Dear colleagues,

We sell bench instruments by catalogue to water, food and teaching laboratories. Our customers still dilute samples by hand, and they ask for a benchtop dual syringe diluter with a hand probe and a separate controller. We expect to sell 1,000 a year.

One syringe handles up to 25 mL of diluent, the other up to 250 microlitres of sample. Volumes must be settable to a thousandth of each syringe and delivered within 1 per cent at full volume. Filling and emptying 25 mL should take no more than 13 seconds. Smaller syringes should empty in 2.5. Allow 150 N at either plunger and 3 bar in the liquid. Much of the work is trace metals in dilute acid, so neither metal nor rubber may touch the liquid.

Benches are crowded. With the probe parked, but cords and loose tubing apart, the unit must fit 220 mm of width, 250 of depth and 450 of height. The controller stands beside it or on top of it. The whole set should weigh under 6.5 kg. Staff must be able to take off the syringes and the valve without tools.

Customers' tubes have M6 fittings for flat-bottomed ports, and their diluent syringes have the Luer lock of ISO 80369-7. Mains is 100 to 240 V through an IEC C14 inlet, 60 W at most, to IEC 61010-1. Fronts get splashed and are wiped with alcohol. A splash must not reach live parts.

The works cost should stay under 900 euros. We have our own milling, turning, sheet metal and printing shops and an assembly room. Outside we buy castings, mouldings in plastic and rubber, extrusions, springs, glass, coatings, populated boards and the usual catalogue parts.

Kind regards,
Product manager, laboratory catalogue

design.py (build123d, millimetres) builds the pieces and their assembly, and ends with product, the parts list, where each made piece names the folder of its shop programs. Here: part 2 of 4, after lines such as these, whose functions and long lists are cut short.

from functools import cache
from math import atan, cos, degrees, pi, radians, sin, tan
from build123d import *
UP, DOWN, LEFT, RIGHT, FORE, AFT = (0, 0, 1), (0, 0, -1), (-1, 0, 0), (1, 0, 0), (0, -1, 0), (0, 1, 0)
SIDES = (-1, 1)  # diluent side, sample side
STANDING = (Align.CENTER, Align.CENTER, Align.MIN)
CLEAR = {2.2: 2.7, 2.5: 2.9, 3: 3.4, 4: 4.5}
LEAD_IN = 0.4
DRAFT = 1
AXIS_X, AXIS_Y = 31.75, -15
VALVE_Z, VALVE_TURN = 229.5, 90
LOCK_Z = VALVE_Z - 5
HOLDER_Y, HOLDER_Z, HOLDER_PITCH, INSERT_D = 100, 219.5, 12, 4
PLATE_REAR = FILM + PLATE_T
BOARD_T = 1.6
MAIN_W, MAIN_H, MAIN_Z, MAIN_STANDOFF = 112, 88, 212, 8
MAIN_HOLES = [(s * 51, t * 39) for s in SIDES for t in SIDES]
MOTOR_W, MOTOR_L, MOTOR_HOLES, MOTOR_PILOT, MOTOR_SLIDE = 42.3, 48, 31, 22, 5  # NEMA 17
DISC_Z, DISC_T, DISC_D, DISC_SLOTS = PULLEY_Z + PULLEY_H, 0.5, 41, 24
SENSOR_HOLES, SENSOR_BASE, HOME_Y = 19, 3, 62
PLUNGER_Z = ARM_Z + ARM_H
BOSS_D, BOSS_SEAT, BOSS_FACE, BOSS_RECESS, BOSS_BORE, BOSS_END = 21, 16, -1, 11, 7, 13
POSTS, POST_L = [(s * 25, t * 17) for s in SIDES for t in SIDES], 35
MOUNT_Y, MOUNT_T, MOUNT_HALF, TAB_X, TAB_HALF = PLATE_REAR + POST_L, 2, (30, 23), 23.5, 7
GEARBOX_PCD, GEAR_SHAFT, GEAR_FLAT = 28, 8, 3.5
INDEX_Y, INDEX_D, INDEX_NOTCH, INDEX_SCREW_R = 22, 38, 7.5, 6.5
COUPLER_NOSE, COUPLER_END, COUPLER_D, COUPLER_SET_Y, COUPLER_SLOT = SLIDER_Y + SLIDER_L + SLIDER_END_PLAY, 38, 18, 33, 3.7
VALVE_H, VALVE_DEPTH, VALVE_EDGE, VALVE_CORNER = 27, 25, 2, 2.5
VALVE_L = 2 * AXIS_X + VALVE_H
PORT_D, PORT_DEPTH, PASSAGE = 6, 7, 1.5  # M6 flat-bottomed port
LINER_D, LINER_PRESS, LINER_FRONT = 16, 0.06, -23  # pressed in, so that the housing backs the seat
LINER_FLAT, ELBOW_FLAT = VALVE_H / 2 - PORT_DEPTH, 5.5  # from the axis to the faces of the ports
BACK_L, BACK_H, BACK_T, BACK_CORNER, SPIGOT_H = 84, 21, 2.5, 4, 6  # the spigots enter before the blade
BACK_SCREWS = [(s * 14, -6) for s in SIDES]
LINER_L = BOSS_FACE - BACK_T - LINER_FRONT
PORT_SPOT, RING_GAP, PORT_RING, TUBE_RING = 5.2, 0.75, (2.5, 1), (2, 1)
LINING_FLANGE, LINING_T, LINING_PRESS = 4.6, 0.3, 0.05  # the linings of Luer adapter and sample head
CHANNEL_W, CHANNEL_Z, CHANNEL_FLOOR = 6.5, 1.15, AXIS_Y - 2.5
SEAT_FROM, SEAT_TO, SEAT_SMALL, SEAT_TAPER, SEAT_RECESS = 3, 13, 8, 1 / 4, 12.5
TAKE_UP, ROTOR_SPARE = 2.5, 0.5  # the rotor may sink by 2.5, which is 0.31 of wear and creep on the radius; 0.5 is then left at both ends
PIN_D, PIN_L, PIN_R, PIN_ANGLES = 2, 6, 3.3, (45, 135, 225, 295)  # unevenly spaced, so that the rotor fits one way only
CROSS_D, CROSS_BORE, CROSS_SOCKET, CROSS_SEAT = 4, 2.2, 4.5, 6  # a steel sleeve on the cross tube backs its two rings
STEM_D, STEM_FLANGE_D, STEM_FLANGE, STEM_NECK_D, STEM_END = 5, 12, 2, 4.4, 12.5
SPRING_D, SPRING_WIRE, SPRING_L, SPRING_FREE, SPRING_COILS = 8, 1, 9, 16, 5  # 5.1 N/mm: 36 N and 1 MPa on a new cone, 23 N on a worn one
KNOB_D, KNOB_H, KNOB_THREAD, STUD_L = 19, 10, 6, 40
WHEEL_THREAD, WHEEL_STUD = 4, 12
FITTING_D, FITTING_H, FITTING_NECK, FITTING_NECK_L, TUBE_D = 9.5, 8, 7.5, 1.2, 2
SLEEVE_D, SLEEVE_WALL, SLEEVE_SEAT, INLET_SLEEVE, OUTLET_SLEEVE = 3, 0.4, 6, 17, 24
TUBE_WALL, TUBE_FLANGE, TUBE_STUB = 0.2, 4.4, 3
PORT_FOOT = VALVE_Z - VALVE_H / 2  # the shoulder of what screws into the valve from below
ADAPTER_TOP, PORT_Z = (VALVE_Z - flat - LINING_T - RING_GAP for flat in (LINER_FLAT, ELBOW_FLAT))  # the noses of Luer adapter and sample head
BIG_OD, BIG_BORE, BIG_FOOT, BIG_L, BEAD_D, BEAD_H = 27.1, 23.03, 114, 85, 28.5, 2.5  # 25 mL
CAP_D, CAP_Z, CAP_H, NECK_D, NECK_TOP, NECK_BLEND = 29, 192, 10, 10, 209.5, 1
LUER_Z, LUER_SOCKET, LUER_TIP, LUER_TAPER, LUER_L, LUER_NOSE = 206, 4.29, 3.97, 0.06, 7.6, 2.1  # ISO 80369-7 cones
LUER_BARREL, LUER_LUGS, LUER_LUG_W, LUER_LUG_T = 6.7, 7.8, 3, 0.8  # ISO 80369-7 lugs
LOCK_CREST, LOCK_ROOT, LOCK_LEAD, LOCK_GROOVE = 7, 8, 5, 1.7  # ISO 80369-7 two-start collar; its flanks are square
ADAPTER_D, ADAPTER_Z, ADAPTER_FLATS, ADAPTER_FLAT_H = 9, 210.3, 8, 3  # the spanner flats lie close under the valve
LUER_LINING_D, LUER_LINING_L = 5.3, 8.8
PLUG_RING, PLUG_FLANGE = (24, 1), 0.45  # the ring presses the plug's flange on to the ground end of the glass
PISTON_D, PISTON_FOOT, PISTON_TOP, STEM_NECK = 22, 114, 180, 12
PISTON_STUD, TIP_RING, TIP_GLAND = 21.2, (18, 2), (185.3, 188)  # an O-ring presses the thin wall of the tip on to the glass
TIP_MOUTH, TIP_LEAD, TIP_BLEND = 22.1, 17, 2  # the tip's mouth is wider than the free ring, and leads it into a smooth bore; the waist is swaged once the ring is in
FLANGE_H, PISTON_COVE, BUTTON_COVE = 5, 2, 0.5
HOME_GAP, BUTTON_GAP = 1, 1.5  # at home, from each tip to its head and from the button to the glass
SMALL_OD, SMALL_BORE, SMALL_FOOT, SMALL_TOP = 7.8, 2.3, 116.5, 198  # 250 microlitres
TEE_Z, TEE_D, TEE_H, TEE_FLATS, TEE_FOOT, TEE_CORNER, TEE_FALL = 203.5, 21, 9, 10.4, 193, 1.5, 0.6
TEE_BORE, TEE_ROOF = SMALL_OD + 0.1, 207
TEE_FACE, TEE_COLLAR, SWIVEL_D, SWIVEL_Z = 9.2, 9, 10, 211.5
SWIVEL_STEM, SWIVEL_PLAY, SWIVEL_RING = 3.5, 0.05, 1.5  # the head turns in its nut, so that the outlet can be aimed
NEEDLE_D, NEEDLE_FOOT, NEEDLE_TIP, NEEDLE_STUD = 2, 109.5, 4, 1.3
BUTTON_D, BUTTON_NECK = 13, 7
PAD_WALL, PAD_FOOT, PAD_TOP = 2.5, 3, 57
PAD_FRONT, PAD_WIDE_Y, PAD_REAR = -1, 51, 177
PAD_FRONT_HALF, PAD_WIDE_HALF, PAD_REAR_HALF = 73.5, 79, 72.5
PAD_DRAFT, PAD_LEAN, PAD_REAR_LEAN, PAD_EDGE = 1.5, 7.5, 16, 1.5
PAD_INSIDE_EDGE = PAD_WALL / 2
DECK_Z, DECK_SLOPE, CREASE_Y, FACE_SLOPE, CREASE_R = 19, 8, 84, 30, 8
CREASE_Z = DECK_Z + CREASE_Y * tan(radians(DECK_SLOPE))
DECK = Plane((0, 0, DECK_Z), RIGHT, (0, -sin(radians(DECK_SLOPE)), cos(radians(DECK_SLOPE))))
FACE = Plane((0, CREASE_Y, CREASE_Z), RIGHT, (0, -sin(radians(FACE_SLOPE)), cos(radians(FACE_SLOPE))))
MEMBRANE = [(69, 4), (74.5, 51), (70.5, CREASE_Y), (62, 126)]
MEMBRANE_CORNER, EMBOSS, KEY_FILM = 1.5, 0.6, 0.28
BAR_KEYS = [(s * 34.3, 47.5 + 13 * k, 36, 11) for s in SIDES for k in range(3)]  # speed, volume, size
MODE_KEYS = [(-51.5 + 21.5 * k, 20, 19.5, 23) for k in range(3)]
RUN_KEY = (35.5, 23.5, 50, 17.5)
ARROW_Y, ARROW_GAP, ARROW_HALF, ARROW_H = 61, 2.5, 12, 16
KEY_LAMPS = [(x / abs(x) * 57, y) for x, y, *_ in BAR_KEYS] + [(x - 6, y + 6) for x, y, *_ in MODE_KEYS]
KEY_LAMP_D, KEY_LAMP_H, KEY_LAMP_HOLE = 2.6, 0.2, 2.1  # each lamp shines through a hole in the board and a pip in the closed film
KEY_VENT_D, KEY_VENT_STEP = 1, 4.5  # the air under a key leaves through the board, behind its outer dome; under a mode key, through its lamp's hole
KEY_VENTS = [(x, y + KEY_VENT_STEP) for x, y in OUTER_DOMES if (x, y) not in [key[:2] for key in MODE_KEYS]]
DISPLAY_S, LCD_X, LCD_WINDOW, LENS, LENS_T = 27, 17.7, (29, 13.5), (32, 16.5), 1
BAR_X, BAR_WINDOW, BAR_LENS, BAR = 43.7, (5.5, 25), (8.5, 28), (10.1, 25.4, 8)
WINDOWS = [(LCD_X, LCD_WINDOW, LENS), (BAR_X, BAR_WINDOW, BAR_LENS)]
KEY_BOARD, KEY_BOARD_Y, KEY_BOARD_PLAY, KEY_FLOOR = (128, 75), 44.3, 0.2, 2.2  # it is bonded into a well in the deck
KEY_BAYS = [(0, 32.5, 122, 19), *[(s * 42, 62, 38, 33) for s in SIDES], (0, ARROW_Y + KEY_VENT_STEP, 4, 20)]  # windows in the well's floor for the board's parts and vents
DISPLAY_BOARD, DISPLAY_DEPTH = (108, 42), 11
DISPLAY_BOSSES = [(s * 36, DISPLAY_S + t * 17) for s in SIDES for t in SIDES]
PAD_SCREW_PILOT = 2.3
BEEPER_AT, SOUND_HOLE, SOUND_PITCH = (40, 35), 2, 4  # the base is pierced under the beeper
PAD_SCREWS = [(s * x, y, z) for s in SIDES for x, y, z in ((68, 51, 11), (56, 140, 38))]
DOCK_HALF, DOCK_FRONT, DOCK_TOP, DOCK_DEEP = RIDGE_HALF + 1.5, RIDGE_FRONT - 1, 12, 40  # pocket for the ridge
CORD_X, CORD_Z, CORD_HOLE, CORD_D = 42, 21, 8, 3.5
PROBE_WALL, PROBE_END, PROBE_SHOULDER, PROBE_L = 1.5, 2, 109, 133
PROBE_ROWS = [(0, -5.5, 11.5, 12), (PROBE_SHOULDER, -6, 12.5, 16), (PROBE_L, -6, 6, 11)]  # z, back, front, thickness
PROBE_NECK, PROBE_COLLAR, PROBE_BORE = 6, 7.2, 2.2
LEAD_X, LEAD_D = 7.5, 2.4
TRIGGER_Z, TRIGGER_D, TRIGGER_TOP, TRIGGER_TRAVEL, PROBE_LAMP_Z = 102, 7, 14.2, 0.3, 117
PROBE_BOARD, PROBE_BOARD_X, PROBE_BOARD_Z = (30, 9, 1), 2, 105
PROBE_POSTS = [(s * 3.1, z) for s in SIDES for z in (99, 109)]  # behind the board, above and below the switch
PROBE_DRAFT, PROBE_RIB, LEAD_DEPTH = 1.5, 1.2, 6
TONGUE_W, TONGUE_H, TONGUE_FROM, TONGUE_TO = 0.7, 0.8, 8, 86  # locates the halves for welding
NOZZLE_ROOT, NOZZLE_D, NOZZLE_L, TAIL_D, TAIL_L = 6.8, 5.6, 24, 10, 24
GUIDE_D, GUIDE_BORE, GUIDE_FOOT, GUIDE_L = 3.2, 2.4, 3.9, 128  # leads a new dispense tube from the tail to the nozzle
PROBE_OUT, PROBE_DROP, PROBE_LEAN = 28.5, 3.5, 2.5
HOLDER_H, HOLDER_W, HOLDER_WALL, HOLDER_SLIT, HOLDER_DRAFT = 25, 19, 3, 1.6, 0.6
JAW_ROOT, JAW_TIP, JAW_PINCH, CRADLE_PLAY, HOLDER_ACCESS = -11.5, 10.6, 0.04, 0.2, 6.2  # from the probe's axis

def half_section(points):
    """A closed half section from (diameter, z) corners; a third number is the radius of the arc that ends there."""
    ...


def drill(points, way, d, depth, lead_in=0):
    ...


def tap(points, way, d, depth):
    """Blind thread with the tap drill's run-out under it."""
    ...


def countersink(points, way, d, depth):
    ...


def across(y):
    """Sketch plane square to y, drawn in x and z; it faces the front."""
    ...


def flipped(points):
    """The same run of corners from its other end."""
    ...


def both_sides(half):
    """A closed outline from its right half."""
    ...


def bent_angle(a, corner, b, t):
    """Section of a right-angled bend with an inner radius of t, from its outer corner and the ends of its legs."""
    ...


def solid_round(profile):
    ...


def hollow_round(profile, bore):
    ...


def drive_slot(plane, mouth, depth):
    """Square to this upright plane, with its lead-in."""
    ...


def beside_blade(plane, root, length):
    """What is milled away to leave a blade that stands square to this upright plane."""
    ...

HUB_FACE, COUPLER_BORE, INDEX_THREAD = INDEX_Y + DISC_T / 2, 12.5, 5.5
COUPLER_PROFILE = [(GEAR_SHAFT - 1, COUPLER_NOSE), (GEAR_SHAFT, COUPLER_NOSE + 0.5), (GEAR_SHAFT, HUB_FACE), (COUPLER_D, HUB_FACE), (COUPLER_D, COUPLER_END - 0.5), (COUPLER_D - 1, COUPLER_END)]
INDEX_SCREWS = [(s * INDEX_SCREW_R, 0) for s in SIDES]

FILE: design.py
def make_coupler():
    slot = drive_slot(Plane.YZ, COUPLER_NOSE, COUPLER_SLOT)
    with BuildPart() as coupler:
        revolve(solid_round(COUPLER_PROFILE), Axis.Z)
        drill([(0, 0, COUPLER_END)], DOWN, GEAR_SHAFT, COUPLER_BORE, LEAD_IN)
        extrude(slot, GEAR_SHAFT, both=True, mode=Mode.SUBTRACT)
        tap([(*p, HUB_FACE) for p in INDEX_SCREWS], UP, 2.5, INDEX_THREAD)
        drill([(0, 0, COUPLER_SET_Y)], FORE, 3, COUPLER_D)
    return coupler.part


def make_index_disc():
    with BuildPart() as disc:
        with BuildSketch():
            Circle(INDEX_D / 2)
            Circle(GEAR_SHAFT / 2 + 0.15, mode=Mode.SUBTRACT)
            with Locations(*INDEX_SCREWS):
                Circle(2.7 / 2, mode=Mode.SUBTRACT)
            with PolarLocations(INDEX_D / 2, 2, -VALVE_TURN, 2 * VALVE_TURN):
                RectangleRounded(14, INDEX_NOTCH, 0.5, mode=Mode.SUBTRACT)
        extrude(amount=DISC_T)
    return disc.part


GEARBOX_SCREWS = [(GEARBOX_PCD / 2 * cos(radians(a)), GEARBOX_PCD / 2 * sin(radians(a))) for a in range(45, 360, 90)]
TAB_END, TAB_SCREW_YS = PLATE_REAR + 1.5, [INDEX_Y + s * SENSOR_HOLES / 2 for s in SIDES]
TAB_RELIEF, TAB_ROOT, GEARBOX_HOLE = 2.5, TAB_X - 2 * MOUNT_T, 3.2


def make_motor_mount():
    top = MOUNT_Y + MOUNT_T
    with BuildPart() as mount:
        with BuildSketch(Plane.XY.offset(MOUNT_Y)):
            RectangleRounded(2 * MOUNT_HALF[0], 2 * MOUNT_HALF[1], 3)
            with Locations((TAB_ROOT, 0)):
                Rectangle(MOUNT_HALF[0], 2 * (TAB_HALF + TAB_RELIEF), align=(Align.MIN, Align.CENTER), mode=Mode.SUBTRACT)
            Circle(MOTOR_PILOT / 2 + 0.1, mode=Mode.SUBTRACT)
            with Locations(*POSTS):
                Circle(CLEAR[3] / 2, mode=Mode.SUBTRACT)
            with Locations(*GEARBOX_SCREWS):
                Circle(GEARBOX_HOLE / 2, mode=Mode.SUBTRACT)
        extrude(amount=MOUNT_T)
        with BuildSketch(Plane.XZ):
            add(bent_angle((TAB_ROOT - 1, top), (TAB_X + MOUNT_T, top), (TAB_X + MOUNT_T, TAB_END), MOUNT_T))
        extrude(amount=TAB_HALF, both=True)
        drill([(TAB_X, 0, y) for y in TAB_SCREW_YS], RIGHT, CLEAR[3], MOUNT_T)
    return mount.part


# ---- Valve: housing and back have their origin in the middle of the rear face

PORT_Y, BACK_THREAD, LOCK_HOLE = AXIS_Y - BOSS_FACE, 7, 4.3
VALVE_PORTS = [((-VALVE_L / 2, PORT_Y, 0), RIGHT), *[((s * AXIS_X, PORT_Y, -VALVE_H / 2), UP) for s in SIDES]]


def make_valve_housing():
    with BuildPart() as housing:
        Box(VALVE_L, VALVE_DEPTH, VALVE_H, align=(Align.CENTER, Align.MAX, Align.CENTER))
        fillet(housing.edges().filter_by(Axis.Y), VALVE_CORNER)
        fillet(housing.faces().sort_by(Axis.Y)[0].edges(), VALVE_EDGE)
        with BuildSketch(Plane.XZ):
            RectangleRounded(BACK_L, BACK_H, BACK_CORNER)
        extrude(amount=BACK_T, mode=Mode.SUBTRACT)
        drill([(s * AXIS_X, -BACK_T, 0) for s in SIDES], FORE, LINER_D, LINER_L, LEAD_IN)
        with BuildSketch(Plane.XZ):
            with Locations((0, CHANNEL_Z)):
                Rectangle(2 * AXIS_X, CHANNEL_W)
        extrude(amount=BOSS_FACE - CHANNEL_FLOOR, mode=Mode.SUBTRACT)
        drill([(0, 0, LOCK_Z - VALVE_Z)], FORE, LOCK_HOLE, VALVE_DEPTH)
        tap([(x, -BACK_T, z) for x, z in BACK_SCREWS], FORE, 3, BACK_THREAD)
        for at, way in VALVE_PORTS:
            drill([at], way, PORT_D, PORT_DEPTH + 1)
    return housing.part


SPIGOT_D, SPRING_POCKET, STEM_HOLE = BOSS_RECESS - 0.1, SPRING_D + 0.5, STEM_D + 0.1
BACK_OUTLINE = (BACK_L - 0.1, BACK_H - 0.1, BACK_CORNER)
ROTOR_L = SEAT_TO + TAKE_UP + ROTOR_SPARE
SPRING_Y = LINER_FRONT + ROTOR_L + STEM_FLANGE
POCKET_DEPTH = SPRING_Y + SPRING_L - (BOSS_FACE - BACK_T)


def make_valve_back():
    with BuildPart() as back:
        with BuildSketch(Plane.XZ):
            RectangleRounded(*BACK_OUTLINE)
        extrude(amount=BACK_T)
        with BuildSketch(Plane.XZ):
            with Locations(*[(s * AXIS_X, 0) for s in SIDES]):
                Circle(SPIGOT_D / 2)
        extrude(amount=-SPIGOT_H)
        chamfer(back.edges().group_by(Axis.Y)[-1], LEAD_IN)
        drill([(-AXIS_X, -BACK_T, 0)], AFT, SPRING_POCKET, POCKET_DEPTH)
        drill([(-AXIS_X, SPIGOT_H, 0)], FORE, STEM_HOLE, SPIGOT_H)
        drill([(0, 0, LOCK_Z - VALVE_Z)], FORE, LOCK_HOLE, BACK_T)
        countersink([(x, 0, z) for x, z in BACK_SCREWS], FORE, 3, BACK_T)
    return back.part


# Liners and rotor: z = 0 is the floor of the housing's bore, and +y points down.
PASSAGE_Z = AXIS_Y - LINER_FRONT
LINER_OD = LINER_D + LINER_PRESS
LINER_PROFILE = [(LINER_OD - 1, 0), (LINER_OD, 1), (LINER_OD, LINER_L - 0.35), (LINER_OD - 0.6, LINER_L - 0.05)]


def cone_d(z):
    return SEAT_SMALL + SEAT_TAPER * (z - SEAT_FROM)


SEAT_INSIDE = [(SEAT_SMALL, 0), (SEAT_SMALL, SEAT_FROM), (cone_d(SEAT_TO), SEAT_TO), (SEAT_RECESS, SEAT_TO), (SEAT_RECESS, LINER_L - 0.05)]
ROTOR_PROFILE = [(SEAT_SMALL - 0.5, SEAT_FROM), (cone_d(SEAT_FROM + 0.3), SEAT_FROM + 0.3), (cone_d(ROTOR_L), ROTOR_L)]
MOUTH_W, MOUTH_L, MOUTH_FLOOR, MOUTH_Z = 2, 4, 3.2, PASSAGE_Z + 1  # the mouths are oblong, so that the ports stay open as the rotor sinks
PINS, PIN_HOLE = [(PIN_R * cos(radians(a)), PIN_R * sin(radians(a))) for a in PIN_ANGLES], (PIN_D + 0.15, PIN_L - STEM_FLANGE + 0.2)  # the play lets the cone centre itself


def on_passage(way, radius):
    return [Vector(way) * radius + (0, 0, PASSAGE_Z)]


def port_seat(way, flat=LINER_FLAT):
    drill(on_passage(way, flat), way, PORT_SPOT, LINER_D)


def tube_socket(way):
    drill(on_passage(way, LINER_OD / 2), -Vector(way), CROSS_SOCKET, LINER_OD / 2 - CROSS_SEAT, LEAD_IN)


def make_valve_liner():
    with BuildPart() as liner:
        revolve(hollow_round(LINER_PROFILE, SEAT_INSIDE), Axis.Z)
        port_seat(LEFT)
        port_seat(AFT)
        tube_socket(RIGHT)
        for way in (LEFT, AFT, RIGHT):
            drill([(0, 0, PASSAGE_Z)], way, PASSAGE, LINER_D)
    return liner.part


def elbow_passage(a, b, d=PASSAGE, z=PASSAGE_Z):
    for way in (a, b):
        drill([Vector(0, 0, z) - Vector(way) * d / 2], way, d, LINER_D)


def make_elbow_liner():
    with BuildPart() as liner:
        revolve(solid_round(LINER_PROFILE), Axis.Z)
        port_seat(AFT, ELBOW_FLAT)
        tube_socket(LEFT)
        elbow_passage(LEFT, AFT)
    return liner.part


def make_valve_rotor():
    with BuildPart() as rotor:
        revolve(solid_round(ROTOR_PROFILE), Axis.Z)
        elbow_passage(RIGHT, AFT, PASSAGE, MOUTH_Z)
        for way in (RIGHT, AFT):
            with BuildSketch(Plane(Vector(way) * MOUTH_FLOOR + (0, 0, MOUTH_Z), UP, way)):
                SlotOverall(MOUTH_L, MOUTH_W)
            extrude(amount=SEAT_SMALL, mode=Mode.SUBTRACT)
        drill([(*p, ROTOR_L) for p in PINS], DOWN, *PIN_HOLE)
    return rotor.part


# The stem's z = 0 is the face that bears on the rotor.
STEM_L, STEM_BLADE, STEM_NECK_L = STEM_END - LINER_FRONT - ROTOR_L, 5.5, 2  # the neck clears the reamer of the pins' holes
STEM_PROFILE = [(STEM_FLANGE_D, 0), (STEM_FLANGE_D, STEM_FLANGE), (STEM_NECK_D, STEM_FLANGE), (STEM_NECK_D, STEM_FLANGE + STEM_NECK_L), (STEM_D, STEM_FLANGE + STEM_NECK_L + 0.5),
                (STEM_D, STEM_L - 0.5), (STEM_D - 1, STEM_L)]


def make_valve_stem():
    flats = beside_blade(Plane.XZ, STEM_L - STEM_BLADE, STEM_BLADE)
    with BuildPart() as stem:
        revolve(solid_round(STEM_PROFILE), Axis.Z)
        drill([(*p, 0) for p in PINS], UP, PIN_D, STEM_FLANGE)
        extrude(flats, STEM_D, both=True, mode=Mode.SUBTRACT)
    return stem.part


def plain_tube(d, bore, length):
    with BuildPart() as tube:
        with BuildSketch():
            Circle(d / 2)
            Circle(bore / 2, mode=Mode.SUBTRACT)
        extrude(amount=length)
    return tube.part


def make_valve_spring():
    return plain_tube(SPRING_D, SPRING_D - 2 * SPRING_WIRE, SPRING_L)


CROSS_L, TUBE_BORE = 2 * (AXIS_X - CROSS_SEAT), TUBE_D - 2 * TUBE_WALL
CROSS_SLEEVE_L = CROSS_L - 2 * (TUBE_WALL + RING_GAP)
CROSS_PROFILE = [(TUBE_FLANGE, 0), (TUBE_FLANGE, TUBE_WALL), (TUBE_D, TUBE_WALL), (TUBE_D, CROSS_L - TUBE_WALL), (TUBE_FLANGE, CROSS_L - TUBE_WALL), (TUBE_FLANGE, CROSS_L)]


def make_cross_tube():
    # flanged once its sleeve and rings are on
    with BuildPart() as tube:
        revolve(solid_round(CROSS_PROFILE), Axis.Z)
        drill([(0, 0, 0)], UP, TUBE_BORE, CROSS_L)
    return tube.part


def make_cross_sleeve():
    return plain_tube(CROSS_D, CROSS_BORE, CROSS_SLEEVE_L)


KNOB_PROFILE = [(KNOB_D - 1, 0), (KNOB_D, 0.5), (KNOB_D, KNOB_H - 1.5), (KNOB_D - 3, KNOB_H, -1.5)]


def make_valve_knob():
    with BuildPart() as knob:
        revolve(solid_round(KNOB_PROFILE), Axis.Z)
        tap([(0, 0, 0)], UP, 4, KNOB_THREAD)
    return knob.part


PORT_END, PORT_RELIEF, PORT_NOSE = PORT_DEPTH - TUBE_WALL - RING_GAP, 1.5, 4.6


def port_end(foot, top):
    """The M6 end that screws into a port, from its shoulder to the top of its thread."""
    return [(PORT_NOSE, foot), (PORT_NOSE, foot + PORT_RELIEF), (PORT_D, foot + PORT_RELIEF), (PORT_D, top - 0.7), (PORT_NOSE, top)]


FITTING_HEAD = -PORT_END - FITTING_NECK_L
FITTING_FOOT, FITTING_NOSE, FITTING_BORE, SLEEVE_HOLE = FITTING_HEAD - FITTING_H, 0.7, TUBE_D + 0.1, SLEEVE_D - 0.05
FITTING_PROFILE = [(FITTING_D - 2, FITTING_FOOT), (FITTING_D, FITTING_FOOT + 1, -1), (FITTING_D, FITTING_HEAD - 0.8), (FITTING_D - 1.6, FITTING_HEAD, -0.8), (FITTING_NECK, FITTING_HEAD),
                   (FITTING_NECK, -PORT_END), *port_end(-PORT_END, -FITTING_NOSE), (PORT_NOSE, 0)]


def make_fitting():
    with BuildPart() as fitting:
        revolve(solid_round(FITTING_PROFILE), Axis.Z)
        drill([(0, 0, 0)], DOWN, FITTING_BORE, -FITTING_FOOT)
        drill([(0, 0, FITTING_FOOT)], UP, SLEEVE_HOLE, SLEEVE_SEAT)
    return fitting.part


def make_inlet_sleeve():
    return plain_tube(SLEEVE_D, SLEEVE_D - 2 * SLEEVE_WALL, INLET_SLEEVE)


def make_outlet_sleeve():
    return plain_tube(SLEEVE_D, SLEEVE_D - 2 * SLEEVE_WALL, OUTLET_SLEEVE)


# ---- Syringes: each piece lies along z, and z is its height over the bench with the plungers at home

BIG_TOP, PORT_THREAD_TOP, LUER_TOP, LUER_DEPTH = BIG_FOOT + BIG_L, PORT_Z - SWIVEL_RING, NECK_TOP + LUER_NOSE, 8
LINING_D, CAP_FLOOR = PORT_RING[0], BIG_TOP + PLUG_FLANGE + RING_GAP


def lining_end(foot, nose):
    """A lining's stem, and the flange that is formed on it over the O-ring on this nose."""
    return [(LINING_D, foot), (LINING_D, nose + RING_GAP), (LINING_FLANGE, nose + RING_GAP), (LINING_FLANGE, nose + RING_GAP + LINING_T)]


ADAPTER_PROFILE = [(LUER_LUGS, LUER_Z), (LUER_LUGS, LUER_Z + LUER_LUG_T), (LUER_BARREL, LUER_Z + LUER_LUG_T), (LUER_BARREL, ADAPTER_Z), (ADAPTER_D, ADAPTER_Z), (ADAPTER_D, PORT_FOOT),
                   *port_end(PORT_FOOT, PORT_THREAD_TOP), (PORT_NOSE, ADAPTER_TOP)]
LUER_ROOF, LUER_LINING_OD, LINING_HOLE = LUER_Z + LUER_LINING_L, LUER_LINING_D + LINING_PRESS, LINING_D + 0.05
ADAPTER_INSIDE = [(LUER_LINING_D, LUER_Z), (LUER_LINING_D, LUER_ROOF), (LINING_HOLE, LUER_ROOF), (LINING_HOLE, ADAPTER_TOP)]
LUER_LINING_PROFILE = [(LUER_LINING_OD, LUER_Z), (LUER_LINING_OD, LUER_ROOF - 0.3), (LUER_LINING_OD - 0.6, LUER_ROOF), *lining_end(LUER_ROOF, ADAPTER_TOP)]
LUER_CONE = [(LUER_SOCKET, LUER_Z), (LUER_SOCKET - LUER_TAPER * LUER_DEPTH, LUER_Z + LUER_DEPTH)]
CAP_PROFILE = [(CAP_D - 0.6, CAP_Z), (CAP_D, CAP_Z + 0.3), (CAP_D, CAP_Z + CAP_H - 1), (CAP_D - 2, CAP_Z + CAP_H, -1), (NECK_D + 2 * NECK_BLEND, CAP_Z + CAP_H),
               (NECK_D, CAP_Z + CAP_H + NECK_BLEND, NECK_BLEND), (NECK_D, NECK_TOP - 0.3), (NECK_D - 0.6, NECK_TOP)]
CAP_INSIDE = [(BIG_OD + 0.1, CAP_Z), (BIG_OD + 0.1, CAP_FLOOR), (LOCK_CREST, CAP_FLOOR), (LOCK_CREST, NECK_TOP)]
LUER_PLUG_D = BIG_BORE - 0.08  # free in the glass: the flange seals
PLUG_PROFILE = [(LUER_PLUG_D - 1, CAP_Z), (LUER_PLUG_D, CAP_Z + 0.5), (LUER_PLUG_D, BIG_TOP), (BIG_OD - 0.3, BIG_TOP), (BIG_OD - 0.3, BIG_TOP + PLUG_FLANGE),
                (PLUG_RING[0], BIG_TOP + PLUG_FLANGE), (PLUG_RING[0], CAP_FLOOR), (LOCK_CREST - 0.2, CAP_FLOOR), (LOCK_CREST - 0.2, LUER_TOP - LUER_L),
                (LUER_TIP + LUER_TAPER * LUER_L, LUER_TOP - LUER_L), (LUER_TIP, LUER_TOP)]
LUG_FILLET, LOCK_Z0 = 1, LUER_Z + 0.35  # the middle of the collar's groove at each lug, whose upper corner bears on it


def luer_lugs(corner=0):
    with BuildSketch() as lugs:
        Circle(LUER_BARREL / 2)
        Rectangle(LUER_LUGS + 2, LUER_LUG_W)
        if corner:
            fillet([v for v in lugs.vertices() if abs(v.X) < LUER_BARREL / 2], corner)
    return lugs.sketch


def make_luer_adapter():
    lugs = luer_lugs(LUG_FILLET)
    with BuildPart() as adapter:
        revolve(hollow_round(ADAPTER_PROFILE, ADAPTER_INSIDE), Axis.Z)
        with BuildSketch(Plane.XY.offset(LUER_Z)):
            Circle(LUER_LUGS)
            add(lugs, mode=Mode.SUBTRACT)
        extrude(amount=LUER_LUG_T, mode=Mode.SUBTRACT)
        with Locations(*[(s * (ADAPTER_FLATS / 2 + 1), 0, PORT_FOOT - ADAPTER_FLAT_H) for s in SIDES]):
            Box(2, ADAPTER_D, ADAPTER_FLAT_H, align=STANDING, mode=Mode.SUBTRACT)
    return adapter.part


def luer_lining(profile):
    with BuildPart() as lining:
        revolve(hollow_round(profile, [*LUER_CONE, (PASSAGE, LUER_Z + LUER_DEPTH), (PASSAGE, profile[-1][1])]), Axis.Z)
    return lining.part


def make_luer_lining():
    return luer_lining(LUER_LINING_PROFILE)


def lock_turn():
    """One turn of the groove in the Luer collar."""
    with BuildPart() as groove:
        with BuildLine() as turn:
            Helix(LOCK_LEAD, LOCK_LEAD, LOCK_ROOT / 2)
        with BuildSketch(Plane.XZ), Locations((LOCK_ROOT / 2, 0)):
            Rectangle((LOCK_ROOT - LOCK_CREST) / 2 + 0.2, LOCK_GROOVE, align=(Align.MAX, Align.CENTER))
        sweep(path=turn.line, is_frenet=True)
    return groove.part


def make_diluent_head():
    groove = lock_turn()
    with BuildPart() as head:
        revolve(hollow_round(CAP_PROFILE, CAP_INSIDE), Axis.Z)
        with Locations(*[Location((0, 0, LOCK_Z0 + LOCK_LEAD * (k / 2 + 1 / 12)), (0, 0, 30)) for k in range(-4, 2)]):
            add(groove, mode=Mode.SUBTRACT, clean=False)
    return head.part


def make_luer_plug():
    with BuildPart() as plug:
        revolve(solid_round(PLUG_PROFILE), Axis.Z)
        drill([(0, 0, CAP_Z)], UP, PASSAGE, PORT_Z - CAP_Z)
    return plug.part


def plunger_flange(d, neck, cove):
    """The full-round flange that sits on the arm."""
    r = FLANGE_H / 2
    return [(d - FLANGE_H, PLUNGER_Z), (d, PLUNGER_Z + r, -r), (d - FLANGE_H, PLUNGER_Z + FLANGE_H, -r), (neck + 2 * cove, PLUNGER_Z + FLANGE_H), (neck, PLUNGER_Z + FLANGE_H + cove, cove)]


def stud(d, waist, foot, low, neck):
    # the foot of a plunger's stud, with the waist into which its tip is swaged
    return [(d, foot), (d, foot + low), (waist, foot + low), (waist, foot + neck), (d, foot + neck)]


def tip_section(profile, hole):
    """Section of a tip, from its outside and its blind hole."""
    return half_section([*profile, (0, profile[-1][1]), (0, hole[-1][1]), *flipped(hole)])


def swaged_tip(profile, hole, on):
    """Section of a tip whose hole is closed into the waist of this stud."""
    return tip_section(profile, [*hole[:-1], *on[1:5], hole[-1]])


PLUNGER_THREAD, TIP_SEAT = 7.5, 9
BIG_STUD = [*stud(PISTON_STUD, PISTON_STUD - 1.2, PISTON_TOP, 2, 4), (PISTON_STUD, TIP_GLAND[0]), *[(TIP_RING[0], z) for z in TIP_GLAND], (PISTON_STUD, TIP_GLAND[1]),
            (PISTON_STUD, PISTON_TOP + TIP_SEAT - 0.3), (PISTON_STUD - 0.6, PISTON_TOP + TIP_SEAT)]
PISTON_PROFILE = [*plunger_flange(PISTON_D, STEM_NECK, PISTON_COVE), (STEM_NECK, PISTON_FOOT - 0.5), (STEM_NECK + 1, PISTON_FOOT, 0.5), (PISTON_D, PISTON_FOOT), (PISTON_D, PISTON_TOP), *BIG_STUD]
TIP_D, TIP_SKIRT, TIP_TOP, TIP_GROOVE = BIG_BORE + 0.08, BIG_BORE - 0.13, CAP_Z - HOME_GAP, (PISTON_TOP + 3.5, PISTON_TOP + 4.7)  # the land over the O-ring seals, the skirt guides
TIP_PROFILE = [(TIP_SKIRT - 0.1, PISTON_TOP), (TIP_SKIRT, PISTON_TOP + 0.2), (TIP_SKIRT, TIP_GROOVE[0]), *[(TIP_SKIRT - 0.4, z) for z in TIP_GROOVE],
               (TIP_D, TIP_GLAND[0]), (TIP_D, TIP_GLAND[1] + 0.3), (TIP_D - 0.6, TIP_TOP)]
TIP_THROAT = PISTON_TOP + (TIP_MOUTH - PISTON_STUD) / 2 / tan(radians(TIP_LEAD)) + TIP_BLEND * tan(radians(TIP_LEAD / 2))
TIP_HOLE = [(TIP_MOUTH, PISTON_TOP), (PISTON_STUD + 2 * TIP_BLEND * (1 - cos(radians(TIP_LEAD))), TIP_THROAT - TIP_BLEND * sin(radians(TIP_LEAD))),
            (PISTON_STUD, TIP_THROAT, TIP_BLEND), (PISTON_STUD, PISTON_TOP + TIP_SEAT)]


def make_diluent_plunger():
    with BuildPart() as plunger:
        revolve(solid_round(PISTON_PROFILE), Axis.Z)
        tap([(0, 0, PLUNGER_Z)], UP, WHEEL_THREAD, PLUNGER_THREAD)
    return plunger.part


def make_diluent_tip():
    with BuildPart() as tip:
        revolve(swaged_tip(TIP_PROFILE, TIP_HOLE, BIG_STUD), Axis.Z)
    return tip.part


TEE_LOW, TEE_HIGH, TEE_THREAD = TEE_Z - TEE_H / 2, TEE_Z + TEE_H / 2, TEE_FACE - TEE_BORE / 2
TEE_PROFILE = [(9, TEE_FOOT), (9.6, TEE_FOOT + 0.3), (9.6, TEE_LOW), (TEE_D, TEE_LOW + TEE_FALL), (TEE_D, TEE_HIGH - TEE_FALL), (TEE_COLLAR, TEE_HIGH),
               *[(d, SWIVEL_Z - SWIVEL_PLAY) for d in (TEE_COLLAR, SWIVEL_STEM)], (SWIVEL_STEM, PORT_Z)]
SWIVEL_PROFILE = [(SWIVEL_D - 0.8, SWIVEL_Z), (SWIVEL_D, SWIVEL_Z + 0.4), (SWIVEL_D, PORT_FOOT - 0.4), (SWIVEL_D - 0.8, PORT_FOOT), *port_end(PORT_FOOT, PORT_THREAD_TOP)]
SWIVEL_RING_PROFILE, HEAD_LINING_OD, OUTLET_FLAT = [(PORT_NOSE, PORT_THREAD_TOP), (PORT_NOSE, PORT_Z)], TEE_BORE + LINING_PRESS, TEE_FACE - PORT_DEPTH
HEAD_LINING_PROFILE = [(HEAD_LINING_OD, SMALL_TOP), (HEAD_LINING_OD, TEE_ROOF - 0.3), (HEAD_LINING_OD - 0.6, TEE_ROOF), *lining_end(TEE_ROOF, PORT_Z)]


def make_swivel_nut():
    with BuildPart() as nut:
        revolve(solid_round(SWIVEL_PROFILE), Axis.Z)
        drill([(0, 0, SWIVEL_Z)], UP, SWIVEL_STEM + SWIVEL_PLAY, PORT_Z - SWIVEL_Z)
    return nut.part


def make_swivel_ring():
    with BuildPart() as ring:
        revolve(solid_round(SWIVEL_RING_PROFILE), Axis.Z)
        drill([(0, 0, PORT_Z)], DOWN, SWIVEL_STEM, SWIVEL_RING)
    return ring.part


def head_lining(profile):
    # the glass ends on it, and it carries all three passages of the head
    with BuildPart() as lining:
        revolve(solid_round(profile), Axis.Z)
        drill([(0, 0, SMALL_TOP)], UP, PASSAGE, profile[-1][1] - SMALL_TOP)
        drill([(OUTLET_FLAT, 0, TEE_Z)], RIGHT, PORT_SPOT, TEE_BORE)
        drill([(0, 0, TEE_Z)], RIGHT, PASSAGE, TEE_BORE)
    return lining.part

def make_head_lining():
    return head_lining(HEAD_LINING_PROFILE)


def make_sample_head():
    with BuildPart() as head:
        revolve(solid_round(TEE_PROFILE), Axis.Z)
        with BuildSketch(Plane.XY.offset(TEE_LOW)):
            Circle(TEE_D)
            RectangleRounded(2 * TEE_FACE, TEE_FLATS, TEE_CORNER, mode=Mode.SUBTRACT)
        extrude(amount=TEE_H, mode=Mode.SUBTRACT)
        drill([(0, 0, TEE_FOOT)], UP, TEE_BORE, TEE_ROOF - TEE_FOOT)
        drill([(0, 0, TEE_FOOT)], UP, LINING_HOLE, PORT_Z - TEE_FOOT)
        drill([(TEE_FACE, 0, TEE_Z)], LEFT, PORT_D, TEE_FACE)
    return head.part


NEEDLE_TOP, NEEDLE_SEAT = SMALL_TOP - HOME_GAP - NEEDLE_TIP, 3.3
SMALL_STUD = [*stud(NEEDLE_STUD, NEEDLE_STUD - 0.4, NEEDLE_TOP, 0.5, 1.4), (NEEDLE_STUD, NEEDLE_TOP + NEEDLE_SEAT - 0.2), (NEEDLE_STUD - 0.4, NEEDLE_TOP + NEEDLE_SEAT)]
NEEDLE_PROFILE = [(NEEDLE_D, NEEDLE_FOOT), (NEEDLE_D, NEEDLE_TOP), *SMALL_STUD]
SMALL_TIP_D, SMALL_TIP_SKIRT = SMALL_BORE + 0.06, SMALL_BORE - 0.04  # the land is a thin skin on the steel stud, squeezed 2.6 per cent by the glass
SMALL_TIP_PROFILE = [(SMALL_TIP_SKIRT, NEEDLE_TOP), (SMALL_TIP_SKIRT, NEEDLE_TOP + 1.4), (SMALL_TIP_D, NEEDLE_TOP + 1.7), (SMALL_TIP_D, NEEDLE_TOP + NEEDLE_SEAT), (SMALL_BORE - 0.3, NEEDLE_TOP + NEEDLE_TIP)]
SMALL_TIP_HOLE = [(NEEDLE_STUD, NEEDLE_TOP), (NEEDLE_STUD, NEEDLE_TOP + NEEDLE_SEAT)]
BUTTON_TOP = SMALL_FOOT - BUTTON_GAP
BUTTON_PROFILE = [*plunger_flange(BUTTON_D, BUTTON_NECK - 0.2, BUTTON_COVE), (BUTTON_NECK - 0.2, BUTTON_TOP - 0.3), (BUTTON_NECK - 0.8, BUTTON_TOP)]


def make_sample_rod():
    with BuildPart() as rod:
        revolve(solid_round(NEEDLE_PROFILE), Axis.Z)
    return rod.part


def make_sample_tip():
    with BuildPart() as tip:
        revolve(swaged_tip(SMALL_TIP_PROFILE, SMALL_TIP_HOLE, SMALL_STUD), Axis.Z)
    return tip.part


def make_sample_button():
    with BuildPart() as button:
        revolve(solid_round(BUTTON_PROFILE), Axis.Z)
        tap([(0, 0, PLUNGER_Z)], UP, WHEEL_THREAD, PLUNGER_THREAD)
        drill([(0, 0, BUTTON_TOP)], DOWN, NEEDLE_D + 0.05, BUTTON_TOP - NEEDLE_FOOT)
    return button.part


# ---- Keypad: the origin lies on the bench under the middle of its front edge

def pad_lean(z, at_top):
    """How far a wall has drawn in at height z: it starts at its draft and leans more toward the roof."""
    return (z - PAD_FOOT) * tan(radians(PAD_DRAFT)) + at_top * ((z - PAD_FOOT) / (PAD_TOP - PAD_FOOT)) ** 3


def pad_plan(z, inset=0):
    """Outline of the keypad's walls at height z."""
    side = inset + pad_lean(z, PAD_LEAN)
    front, rear = PAD_FRONT + side, PAD_REAR - inset - pad_lean(z, PAD_REAR_LEAN)
    half = lambda y, y_end, half_end: PAD_WIDE_HALF - side + (half_end - PAD_WIDE_HALF) * (y - PAD_WIDE_Y) / (y_end - PAD_WIDE_Y)
    with BuildSketch(Plane.XY.offset(z)) as plan:
        Polygon(*both_sides([(half(front, PAD_FRONT, PAD_FRONT_HALF), front), (PAD_WIDE_HALF - side, PAD_WIDE_Y), (half(rear, PAD_REAR, PAD_REAR_HALF), rear)]), align=None)
        rows = plan.vertices().group_by(Axis.Y)
        for corners, radius in zip(rows, (5 - inset, 40 - inset, 14 - side)):
            fillet([plan.vertices().sort_by_distance(c)[0] for c in corners], radius)
    return plan.sketch


def under_top(depth):
    """All that lies deeper than depth under deck, display face and roof."""
    deck, face = tan(radians(DECK_SLOPE)), tan(radians(FACE_SLOPE))
    deck_z, face_z = DECK_Z - depth / cos(radians(DECK_SLOPE)), CREASE_Z - CREASE_Y * face - depth / cos(radians(FACE_SLOPE))
    crease, brow = (deck_z - face_z) / (face - deck), (PAD_TOP - depth - face_z) / face
    with BuildPart() as under:
        with BuildSketch(Plane.YZ) as side:
            Polygon((-10, 0), (PAD_REAR + 10, 0), (PAD_REAR + 10, PAD_TOP - depth), (brow, PAD_TOP - depth), (crease, deck_z + crease * deck), (-10, deck_z - 10 * deck), align=None)
            fillet(side.vertices().sort_by_distance((crease, CREASE_Z, 0))[0], CREASE_R + depth)
            fillet(side.vertices().sort_by_distance((brow, PAD_TOP, 0))[0], 5 - depth)
        extrude(amount=PAD_WIDE_HALF + 10, both=True)
    return under.part


@cache
def pad_body(inset, edge):
    """The keypad's outer shape, or the room inside it, rounded by edge where the walls meet the top."""
    with BuildPart() as body:
        loft([pad_plan(PAD_FOOT + k * (PAD_TOP + 1 - PAD_FOOT) / 4, inset) for k in range(5)])
        add(under_top(inset), mode=Mode.INTERSECT)
        top = [f for f in body.faces() if f.geom_type in (GeomType.PLANE, GeomType.CYLINDER) and abs(f.center().X) < 1 and f.normal_at().Z > 0.8]
        fillet([e for f in top for e in f.edges() if sum(e in g.edges() for g in top) == 1], edge)
    return body.part


def membrane_outline(margin=0):
    with BuildSketch() as outline:
        Polygon(*both_sides(MEMBRANE), align=None)
        fillet(outline.vertices(), MEMBRANE_CORNER)
        if margin:
            offset(amount=margin)
    return outline.sketch


def membrane_field(margin, depth):
    """What lies within the membrane's outline, down to depth under the keypad's faces."""
    with BuildPart() as field:
        extrude(membrane_outline(margin), PAD_TOP + 2, UP)
        add(under_top(depth), mode=Mode.SUBTRACT)
    return field.part


@cache
def pad_skin():
    with BuildPart() as skin:
        add(pad_body(0, PAD_EDGE))
        add(membrane_field(0.2, KEY_FILM), mode=Mode.SUBTRACT)
    return skin.part


def cord_place():
    """Where the cord leaves the rear wall: z points out."""
    low, high = (pad_lean(CORD_Z + s * CORD_HOLE / 2, PAD_REAR_LEAN) for s in SIDES)
    return Plane((CORD_X, PAD_REAR - pad_lean(CORD_Z, PAD_REAR_LEAN), CORD_Z), RIGHT, (0, CORD_HOLE, high - low))


PAD_BOSS_W, PAD_PILOT, KEY_WELL_DEPTH = 4.3, (1.8, 5.4), KEY_FILM + BOARD_T


def in_plan(plane, points):
    return [tuple(plane.from_local_coords(p))[:2] for p in points]


def pad_openings(plane, points, w, h, top=KEY_FILM, bottom=PAD_WALL + 0.01):
    """Upright openings in a sloping wall that leave w x h free square to it, between two depths."""
    with BuildPart() as openings:
        with BuildSketch():
            with Locations(*in_plan(plane.offset(-(top + bottom) / 2), points)):
                RectangleRounded(w, h * plane.z_dir.Z - (bottom - top) * plane.z_dir.Y, min(w, h) / 2 - 0.1 if w == h else 0.5)
        extrude(amount=PAD_TOP)
        split(bisect_by=plane.offset(-bottom))
    return openings.part


def lens_seats():
    # each lens lies on a ledge
    return [pad_openings(FACE, [(s * x, DISPLAY_S) for s in SIDES], *[size + 0.3 for size in lens], bottom=KEY_FILM + LENS_T) for x, _, lens in WINDOWS]


def key_well(wall=0):
    """The well for the key board, or its outside."""
    return pad_openings(DECK, [(0, KEY_BOARD_Y)], *[size + 2 * (KEY_BOARD_PLAY + wall) for size in KEY_BOARD], bottom=KEY_WELL_DEPTH + wall)


def display_seats():
    return [FACE.offset(-DISPLAY_DEPTH).from_local_coords(p) for p in DISPLAY_BOSSES]


def dock_notch():
    """Lets the drive unit's ridge through the rear wall."""
    with BuildPart() as notch:
        with BuildSketch(across(PAD_REAR + 2)):
            Polygon(*both_sides([(DOCK_HALF, PAD_FOOT - 1), (DOCK_HALF - 2, DOCK_TOP)]), align=None)
        extrude(amount=2 * PAD_WALL + 1)
    return notch.part


def make_keypad_shell(drilled=True):
    well, under_well, drift = key_well(), key_well(KEY_FLOOR), PAD_PILOT[1] * FACE.z_dir.Y
    with BuildPart() as shell:
        add(pad_skin())
        with BuildPart(mode=Mode.SUBTRACT):
            add(pad_body(PAD_WALL, PAD_INSIDE_EDGE))
            add(under_well, mode=Mode.SUBTRACT)
            for x, y, z in PAD_SCREWS:
                with Locations((x, y, z)):
                    Cone(3, 3.4, PAD_TOP - 11, align=STANDING, mode=Mode.SUBTRACT)
                    Cone(PAD_SCREW_PILOT / 2 + 0.05, PAD_SCREW_PILOT / 2 - 0.1, 12 if y < CREASE_Y else 16, align=STANDING)
        for seat in display_seats():
            with BuildPart():
                with BuildSketch(Plane.XY.offset(seat.Z - 3)):
                    with Locations((seat.X, seat.Y + drift / 2)):
                        SlotOverall(PAD_BOSS_W - drift, PAD_BOSS_W - 0.15, rotation=90)
                extrude(amount=DISPLAY_DEPTH + 6, taper=-DRAFT / 2)
                split(bisect_by=FACE.offset(-DISPLAY_DEPTH))
                split(bisect_by=FACE.offset(0.2 - PAD_WALL), keep=Keep.BOTTOM)
        add(well, mode=Mode.SUBTRACT)
        for x, y, w, h in KEY_BAYS:
            add(pad_openings(DECK, [(x, y)], w, h, KEY_WELL_DEPTH, KEY_WELL_DEPTH + KEY_FLOOR + 0.01), mode=Mode.SUBTRACT)
        add(lens_seats(), mode=Mode.SUBTRACT)
        for x, window, _ in WINDOWS:
            add(pad_openings(FACE, [(s * x, DISPLAY_S) for s in SIDES], *window, top=KEY_FILM + LENS_T), mode=Mode.SUBTRACT)
        add(dock_notch(), mode=Mode.SUBTRACT)
        if drilled:
            drill([cord_place().offset(1).origin], -cord_place().z_dir, CORD_HOLE, PAD_WALL + 2)
            drill(display_seats(), FACE.z_dir, *PAD_PILOT)
    return shell.part


PAD_SEAT = 2.5


def base_hollows():
    """Pocket for the ridge and wells for the screws, both open below."""
    with BuildPart() as hollows:
        for z, less in ((PAD_FOOT, 0), (DOCK_TOP, 1.8)):
            with BuildSketch(Plane.XY.offset(z)):
                with Locations((0, DOCK_FRONT + less)):
                    Rectangle(2 * (DOCK_HALF - less), DOCK_DEEP, align=(Align.CENTER, Align.MIN))
        loft()
        fillet(hollows.edges().filter_by_position(Axis.Z, PAD_FOOT + 1, DOCK_TOP + 1), PAD_INSIDE_EDGE)
        for x, y, z in PAD_SCREWS:
            with Locations((x, y, PAD_FOOT)):
                Cone(3.3 + (z - PAD_FOOT) * tan(radians(DRAFT)), 3.3, z - PAD_SEAT - PAD_FOOT, align=STANDING)
    return hollows.part


def make_keypad_base():
    top, roof, inset = PAD_FOOT + PAD_WALL, DOCK_TOP + PAD_WALL, PAD_WALL + 0.2
    with BuildPart() as base:
        for z, less in ((top, 0), (roof, 1.8)):
            with BuildSketch(Plane.XY.offset(z)):
                with Locations((0, DOCK_FRONT - 2 + less)):
                    Rectangle(2 * (DOCK_HALF + 2 - less), DOCK_DEEP, align=(Align.CENTER, Align.MIN))
        loft()
        fillet(base.edges().filter_by_position(Axis.Z, top + 1, roof + 1), PAD_INSIDE_EDGE + 2)
        with Locations((0, PAD_REAR / 2, PAD_FOOT)):
            Box(3 * PAD_WIDE_HALF, 2 * PAD_REAR, PAD_WALL, align=STANDING)
        fillet(base.faces().filter_by_position(Axis.Z, top - 0.1, top + 0.1)[0].inner_wires().edges(), PAD_INSIDE_EDGE)
        loft([pad_plan(PAD_FOOT, inset), pad_plan(roof + 1, inset)], mode=Mode.INTERSECT)
        for x, y, z in PAD_SCREWS:
            with Locations((x, y, top)):
                Cone(5.3 + (z - top) * tan(radians(DRAFT)), 5.3, z - top, align=STANDING)
        fillet(base.faces().filter_by(Plane.XY).filter_by_position(Axis.Z, top - 0.1, top + 0.1)[0].inner_wires().edges(), PAD_INSIDE_EDGE)
        add(base_hollows(), mode=Mode.SUBTRACT)
        drill(PAD_SCREWS, DOWN, CLEAR[3], PAD_SEAT)
        with Locations((*BEEPER_AT, PAD_FOOT)), GridLocations(SOUND_PITCH, SOUND_PITCH, 3, 3):
            Cone(SOUND_HOLE / 2, SOUND_HOLE / 2 + 0.1, PAD_WALL, align=STANDING, mode=Mode.SUBTRACT)
    return base.part


def key_outlines(z):
    with BuildSketch(DECK.offset(z)) as keys:
        for x, y, w, h in (*BAR_KEYS, *MODE_KEYS, RUN_KEY):
            with Locations((x, y)):
                RectangleRounded(w, h, 1.8)
        for s in SIDES:
            with BuildSketch(mode=Mode.PRIVATE) as arrow:
                Polygon((-s * ARROW_HALF, ARROW_Y + s * ARROW_GAP), (s * ARROW_HALF, ARROW_Y + s * ARROW_GAP), (0, ARROW_Y + s * (ARROW_GAP + ARROW_H + 1)), align=None)
                fillet(arrow.vertices(), 1.2)
            add(arrow.sketch)
    return keys.sketch


@cache
def membrane_relief(depth):
    """Everything under the membrane's upper (0) or lower (KEY_FILM) face, with the keys and the lamps' pips embossed."""
    with BuildPart() as relief:
        add(under_top(depth))
        extrude(key_outlines(-depth), EMBOSS, taper=45)
        for lamps, z in ((KEY_LAMPS[:len(BAR_KEYS)], 0), (KEY_LAMPS[len(BAR_KEYS):], EMBOSS)):
            with Locations(DECK.offset(z - depth)), Locations(*lamps):
                Cone(KEY_LAMP_D / 2, KEY_LAMP_D / 2 - 2 * KEY_LAMP_H, KEY_LAMP_H, align=STANDING)
    return relief.part


MEMBRANE_WINDOWS = [(in_plan(FACE, [(s * x, DISPLAY_S)])[0], w, h * FACE.z_dir.Z, 1.6) for x, (w, h), _ in WINDOWS for s in SIDES]


def make_membrane():
    with BuildPart() as membrane:
        add(membrane_field(0, 1))
        add(membrane_relief(0), mode=Mode.INTERSECT)
        add(membrane_relief(KEY_FILM), mode=Mode.SUBTRACT)
        with BuildSketch():
            for at, *size in MEMBRANE_WINDOWS:
                with Locations(at):
                    RectangleRounded(*size)
        extrude(amount=PAD_TOP, mode=Mode.SUBTRACT)
    return membrane.part


def flat_strip(size, t):
    with BuildPart() as strip:
        with BuildSketch():
            RectangleRounded(*size, 1)
        extrude(amount=t)
    return strip.part


def make_lens():
    return flat_strip(LENS, LENS_T)


def make_bar_lens():
    return flat_strip(BAR_LENS, LENS_T)


# ---- Boards, bare

def bare_board(size, centre, holes, d, t=BOARD_T):
    with BuildPart() as board:
        with BuildSketch():
            with Locations(centre):
                RectangleRounded(*size, 1)
            if holes:
                with Locations(*holes):
                    Circle(d / 2, mode=Mode.SUBTRACT)
        extrude(amount=t)
    return board.part


def make_main_board():
    return bare_board((MAIN_W, MAIN_H), (0, 0), MAIN_HOLES, 3.2)


def make_key_board():
    with BuildPart() as board:
        add(bare_board(KEY_BOARD, (0, KEY_BOARD_Y), KEY_LAMPS, KEY_LAMP_HOLE))
        drill([(*p, 0) for p in KEY_VENTS], UP, KEY_VENT_D, BOARD_T)
    return board.part


def make_display_board():
    return bare_board(DISPLAY_BOARD, (0, DISPLAY_S), DISPLAY_BOSSES, 2.7)


def make_probe_board():
    return bare_board(PROBE_BOARD[:2], (0, 0), [], 0, PROBE_BOARD[2])


# ---- Probe: the tube runs up the z axis, and the button points to +x

def probe_section(row, inset, side):
    z, back, front, thick = row
    reach, half = (front if side > 0 else -back) - inset, thick / 2 - inset
    with BuildSketch(Plane.XY.offset(z)) as section:
        far = half - reach * tan(radians(PROBE_DRAFT))
        Polygon(*[(0, -half), (side * reach, -far), (side * reach, far), (0, half)][::side], align=None)
        fillet([v for v in section.vertices() if abs(v.X) > 1], min(0.42 * thick, 0.85 * (reach + inset)) - inset)
    return section.sketch


@cache
def probe_body(inset, side):
    """The button half (1) or back half (-1) of the probe's outer shape, or of the room inside it."""
    end = PROBE_END if inset else 0
    with BuildPart() as body:
        loft([probe_section(row, inset, side) for row in PROBE_ROWS], ruled=True)
        with BuildSketch(Plane.YZ):
            with Locations((0, PROBE_L / 2)):
                Rectangle(40, PROBE_L - 2 * end - 0.02)
        extrude(amount=side * 15, taper=DRAFT, mode=Mode.INTERSECT)
    return body.part


def probe_half(side):
    with BuildPart() as half:
        add(probe_body(0, side))
        with BuildPart(mode=Mode.SUBTRACT):
            add(probe_body(PROBE_WALL, side))
            # ribs behind the O-ring and under the board's corners
            with BuildSketch(Plane.YZ):
                with Locations((0, PROBE_END + 2.3)):
                    Rectangle(20, PROBE_RIB)
                if side > 0:
                    with Locations(*[(s * 6.2, PROBE_BOARD_Z + t * PROBE_BOARD[0] / 2) for s in SIDES for t in SIDES]):
                        Rectangle(7, 2 * PROBE_RIB - 0.3)
            extrude(amount=side * 15, taper=-DRAFT / 2, mode=Mode.SUBTRACT)
        drill([(0, 0, 0), (0, 0, PROBE_L - PROBE_END - 0.3)], UP, PROBE_NECK + 0.1, PROBE_END + 0.3)
        drill([(0, 0, 0)], UP, GUIDE_D + 0.1, 8)
    return half.part


def probe_tongues(play, inward=0):
    """Strips along the inside of the seam."""
    foot, shoulder = PROBE_ROWS[0][3] / 2, PROBE_ROWS[1][3] / 2
    inside = [(foot + (shoulder - foot) * z / PROBE_SHOULDER - PROBE_WALL, z) for z in (TONGUE_FROM - 4 * play, TONGUE_TO + 4 * play)]
    corners = [(y + TONGUE_W + play, z) for y, z in inside] + [(y - inward, z) for y, z in inside[::-1]]
    with BuildSketch(Plane.YZ) as strips:
        for s in SIDES:
            Polygon(*[(s * y, z) for y, z in corners][::s], align=None)
    return strips.sketch


def make_probe_back_half():
    with BuildPart() as half:
        add(probe_half(-1))
        extrude(probe_tongues(0), TONGUE_H, taper=3)
        with Locations(*[Plane((PROBE_BOARD_X - 0.05, y, z), z_dir=LEFT) for y, z in PROBE_POSTS]):
            Cone(0.8, 1, PROBE_BOARD_X + PROBE_WALL + 3, align=STANDING)
    return half.part


def make_probe_button_half(drilled=True):
    length, width, thick = PROBE_BOARD
    with BuildPart() as half:
        add(probe_half(1))
        extrude(probe_tongues(0.05, 0.5), TONGUE_H + 0.1, taper=3, mode=Mode.SUBTRACT)
        with BuildSketch(Plane.YZ):
            with Locations((0, PROBE_BOARD_Z)):
                Rectangle(width + 0.3, length + 0.3)
        extrude(amount=PROBE_BOARD_X + thick, taper=DRAFT, mode=Mode.SUBTRACT)
        drill([(6, 0, TRIGGER_Z)], RIGHT, TRIGGER_D + 0.5, 10)
        drill([(6, 0, PROBE_LAMP_Z)], RIGHT, 2, 10)
        if drilled:
            drill([(LEAD_X, 0, 0)], UP, LEAD_D, LEAD_DEPTH)
    return half.part


NECK_L, RING_SEAT = PROBE_END + 0.1, (5, 1.05)
NOZZLE_PROFILE = [(PROBE_COLLAR, -NECK_L - 1.5), (PROBE_COLLAR, -NECK_L), (PROBE_NECK, -NECK_L), (PROBE_NECK, 0), (NOZZLE_ROOT, 0), (NOZZLE_D, NOZZLE_L - 1), (NOZZLE_D - 2, NOZZLE_L)]
TAIL_GROOVES = [(TAIL_D - depth, z + dz) for z in (-7.5, -4) for depth, dz in ((0, -0.5), (0.6, -0.2), (0.6, 0.2), (0, 0.5))]
TAIL_PROFILE = [(5.2, -TAIL_L), (6, 0.4 - TAIL_L), (TAIL_D - 1, -11), (TAIL_D, -10.5), *TAIL_GROOVES, (TAIL_D, -0.4), (TAIL_D - 0.8, 0),
                (PROBE_NECK, 0), (PROBE_NECK, NECK_L), (PROBE_COLLAR, NECK_L), (PROBE_COLLAR, NECK_L + 1.5)]


def tube_way(profile):
    """A bore that is cored from both ends."""
    low, high = profile[0][1], profile[-1][1]
    return [(PROBE_BORE + 0.3, low), (PROBE_BORE, (low + high) / 2), (PROBE_BORE + 0.3, high)]


def make_probe_nozzle():
    with BuildPart() as nozzle:
        revolve(hollow_round(NOZZLE_PROFILE, tube_way(NOZZLE_PROFILE)), Axis.Z)
        drill([(0, 0, GUIDE_FOOT + GUIDE_L - PROBE_L)], DOWN, GUIDE_D - 0.05, PROBE_END + 1)
    return nozzle.part


def make_tube_guide():
    return plain_tube(GUIDE_D, GUIDE_BORE, GUIDE_L)


def make_probe_tail():
    with BuildPart() as tail:
        revolve(hollow_round(TAIL_PROFILE, tube_way(TAIL_PROFILE)), Axis.Z)
        drill([(0, 0, NECK_L + 1.5)], DOWN, *RING_SEAT)
    return tail.part


# The holder has the probe's origin and axes. The probe leans toward the case, which gives the holder's back its draft.
PROBE_IN_HOLDER = Location((PROBE_OUT, 0, -PROBE_DROP), (0, -PROBE_LEAN, 0))
HOLDER_LEVEL, HOLDER_FOOT = Plane(PROBE_IN_HOLDER.inverse()), -HOLDER_H / 2 + PROBE_DROP - 2
HOLDER_BACK, HOLDER_UNDERSIDE = Plane(HOLDER_LEVEL.origin, z_dir=HOLDER_LEVEL.x_dir), HOLDER_LEVEL.offset(-HOLDER_H / 2)
HOLDER_HOLES = [HOLDER_LEVEL.from_local_coords((0, 0, s * HOLDER_PITCH / 2)) for s in SIDES]


def jaw_ribs(ribs):
    with BuildSketch(Plane.XY.offset(HOLDER_FOOT)) as plan:
        for x, width, crest in ribs:
            with GridLocations(1, crest + HOLDER_W / 2 - 1, 1, 2), Locations((x, 0)):
                Rectangle(width, HOLDER_W / 2 - 1 - crest)
    return plan.sketch


def holder_pocket():
    """Cores the holder's box from below."""
    with BuildPart() as pocket:
        with BuildSketch(Plane.XY.offset(HOLDER_FOOT)), Locations((JAW_ROOT - HOLDER_WALL, 0)):
            RectangleRounded(PROBE_OUT, HOLDER_W - 2 * HOLDER_WALL, 1, align=(Align.MAX, Align.CENTER))
        extrude(amount=HOLDER_H + 3, taper=HOLDER_DRAFT)
        split(bisect_by=HOLDER_BACK.offset(HOLDER_WALL))
        split(bisect_by=HOLDER_UNDERSIDE.offset(HOLDER_H - HOLDER_WALL), keep=Keep.BOTTOM)
    return pocket.part


def holder_slit(y0, y1):
    with BuildPart() as slit:
        with Locations(HOLDER_LEVEL), Locations((PROBE_OUT + JAW_ROOT, (y0 + y1) / 2, 0)):
            Box(PROBE_OUT, abs(y1 - y0), HOLDER_SLIT, align=(Align.MIN, Align.CENTER, Align.CENTER))
    return slit.part
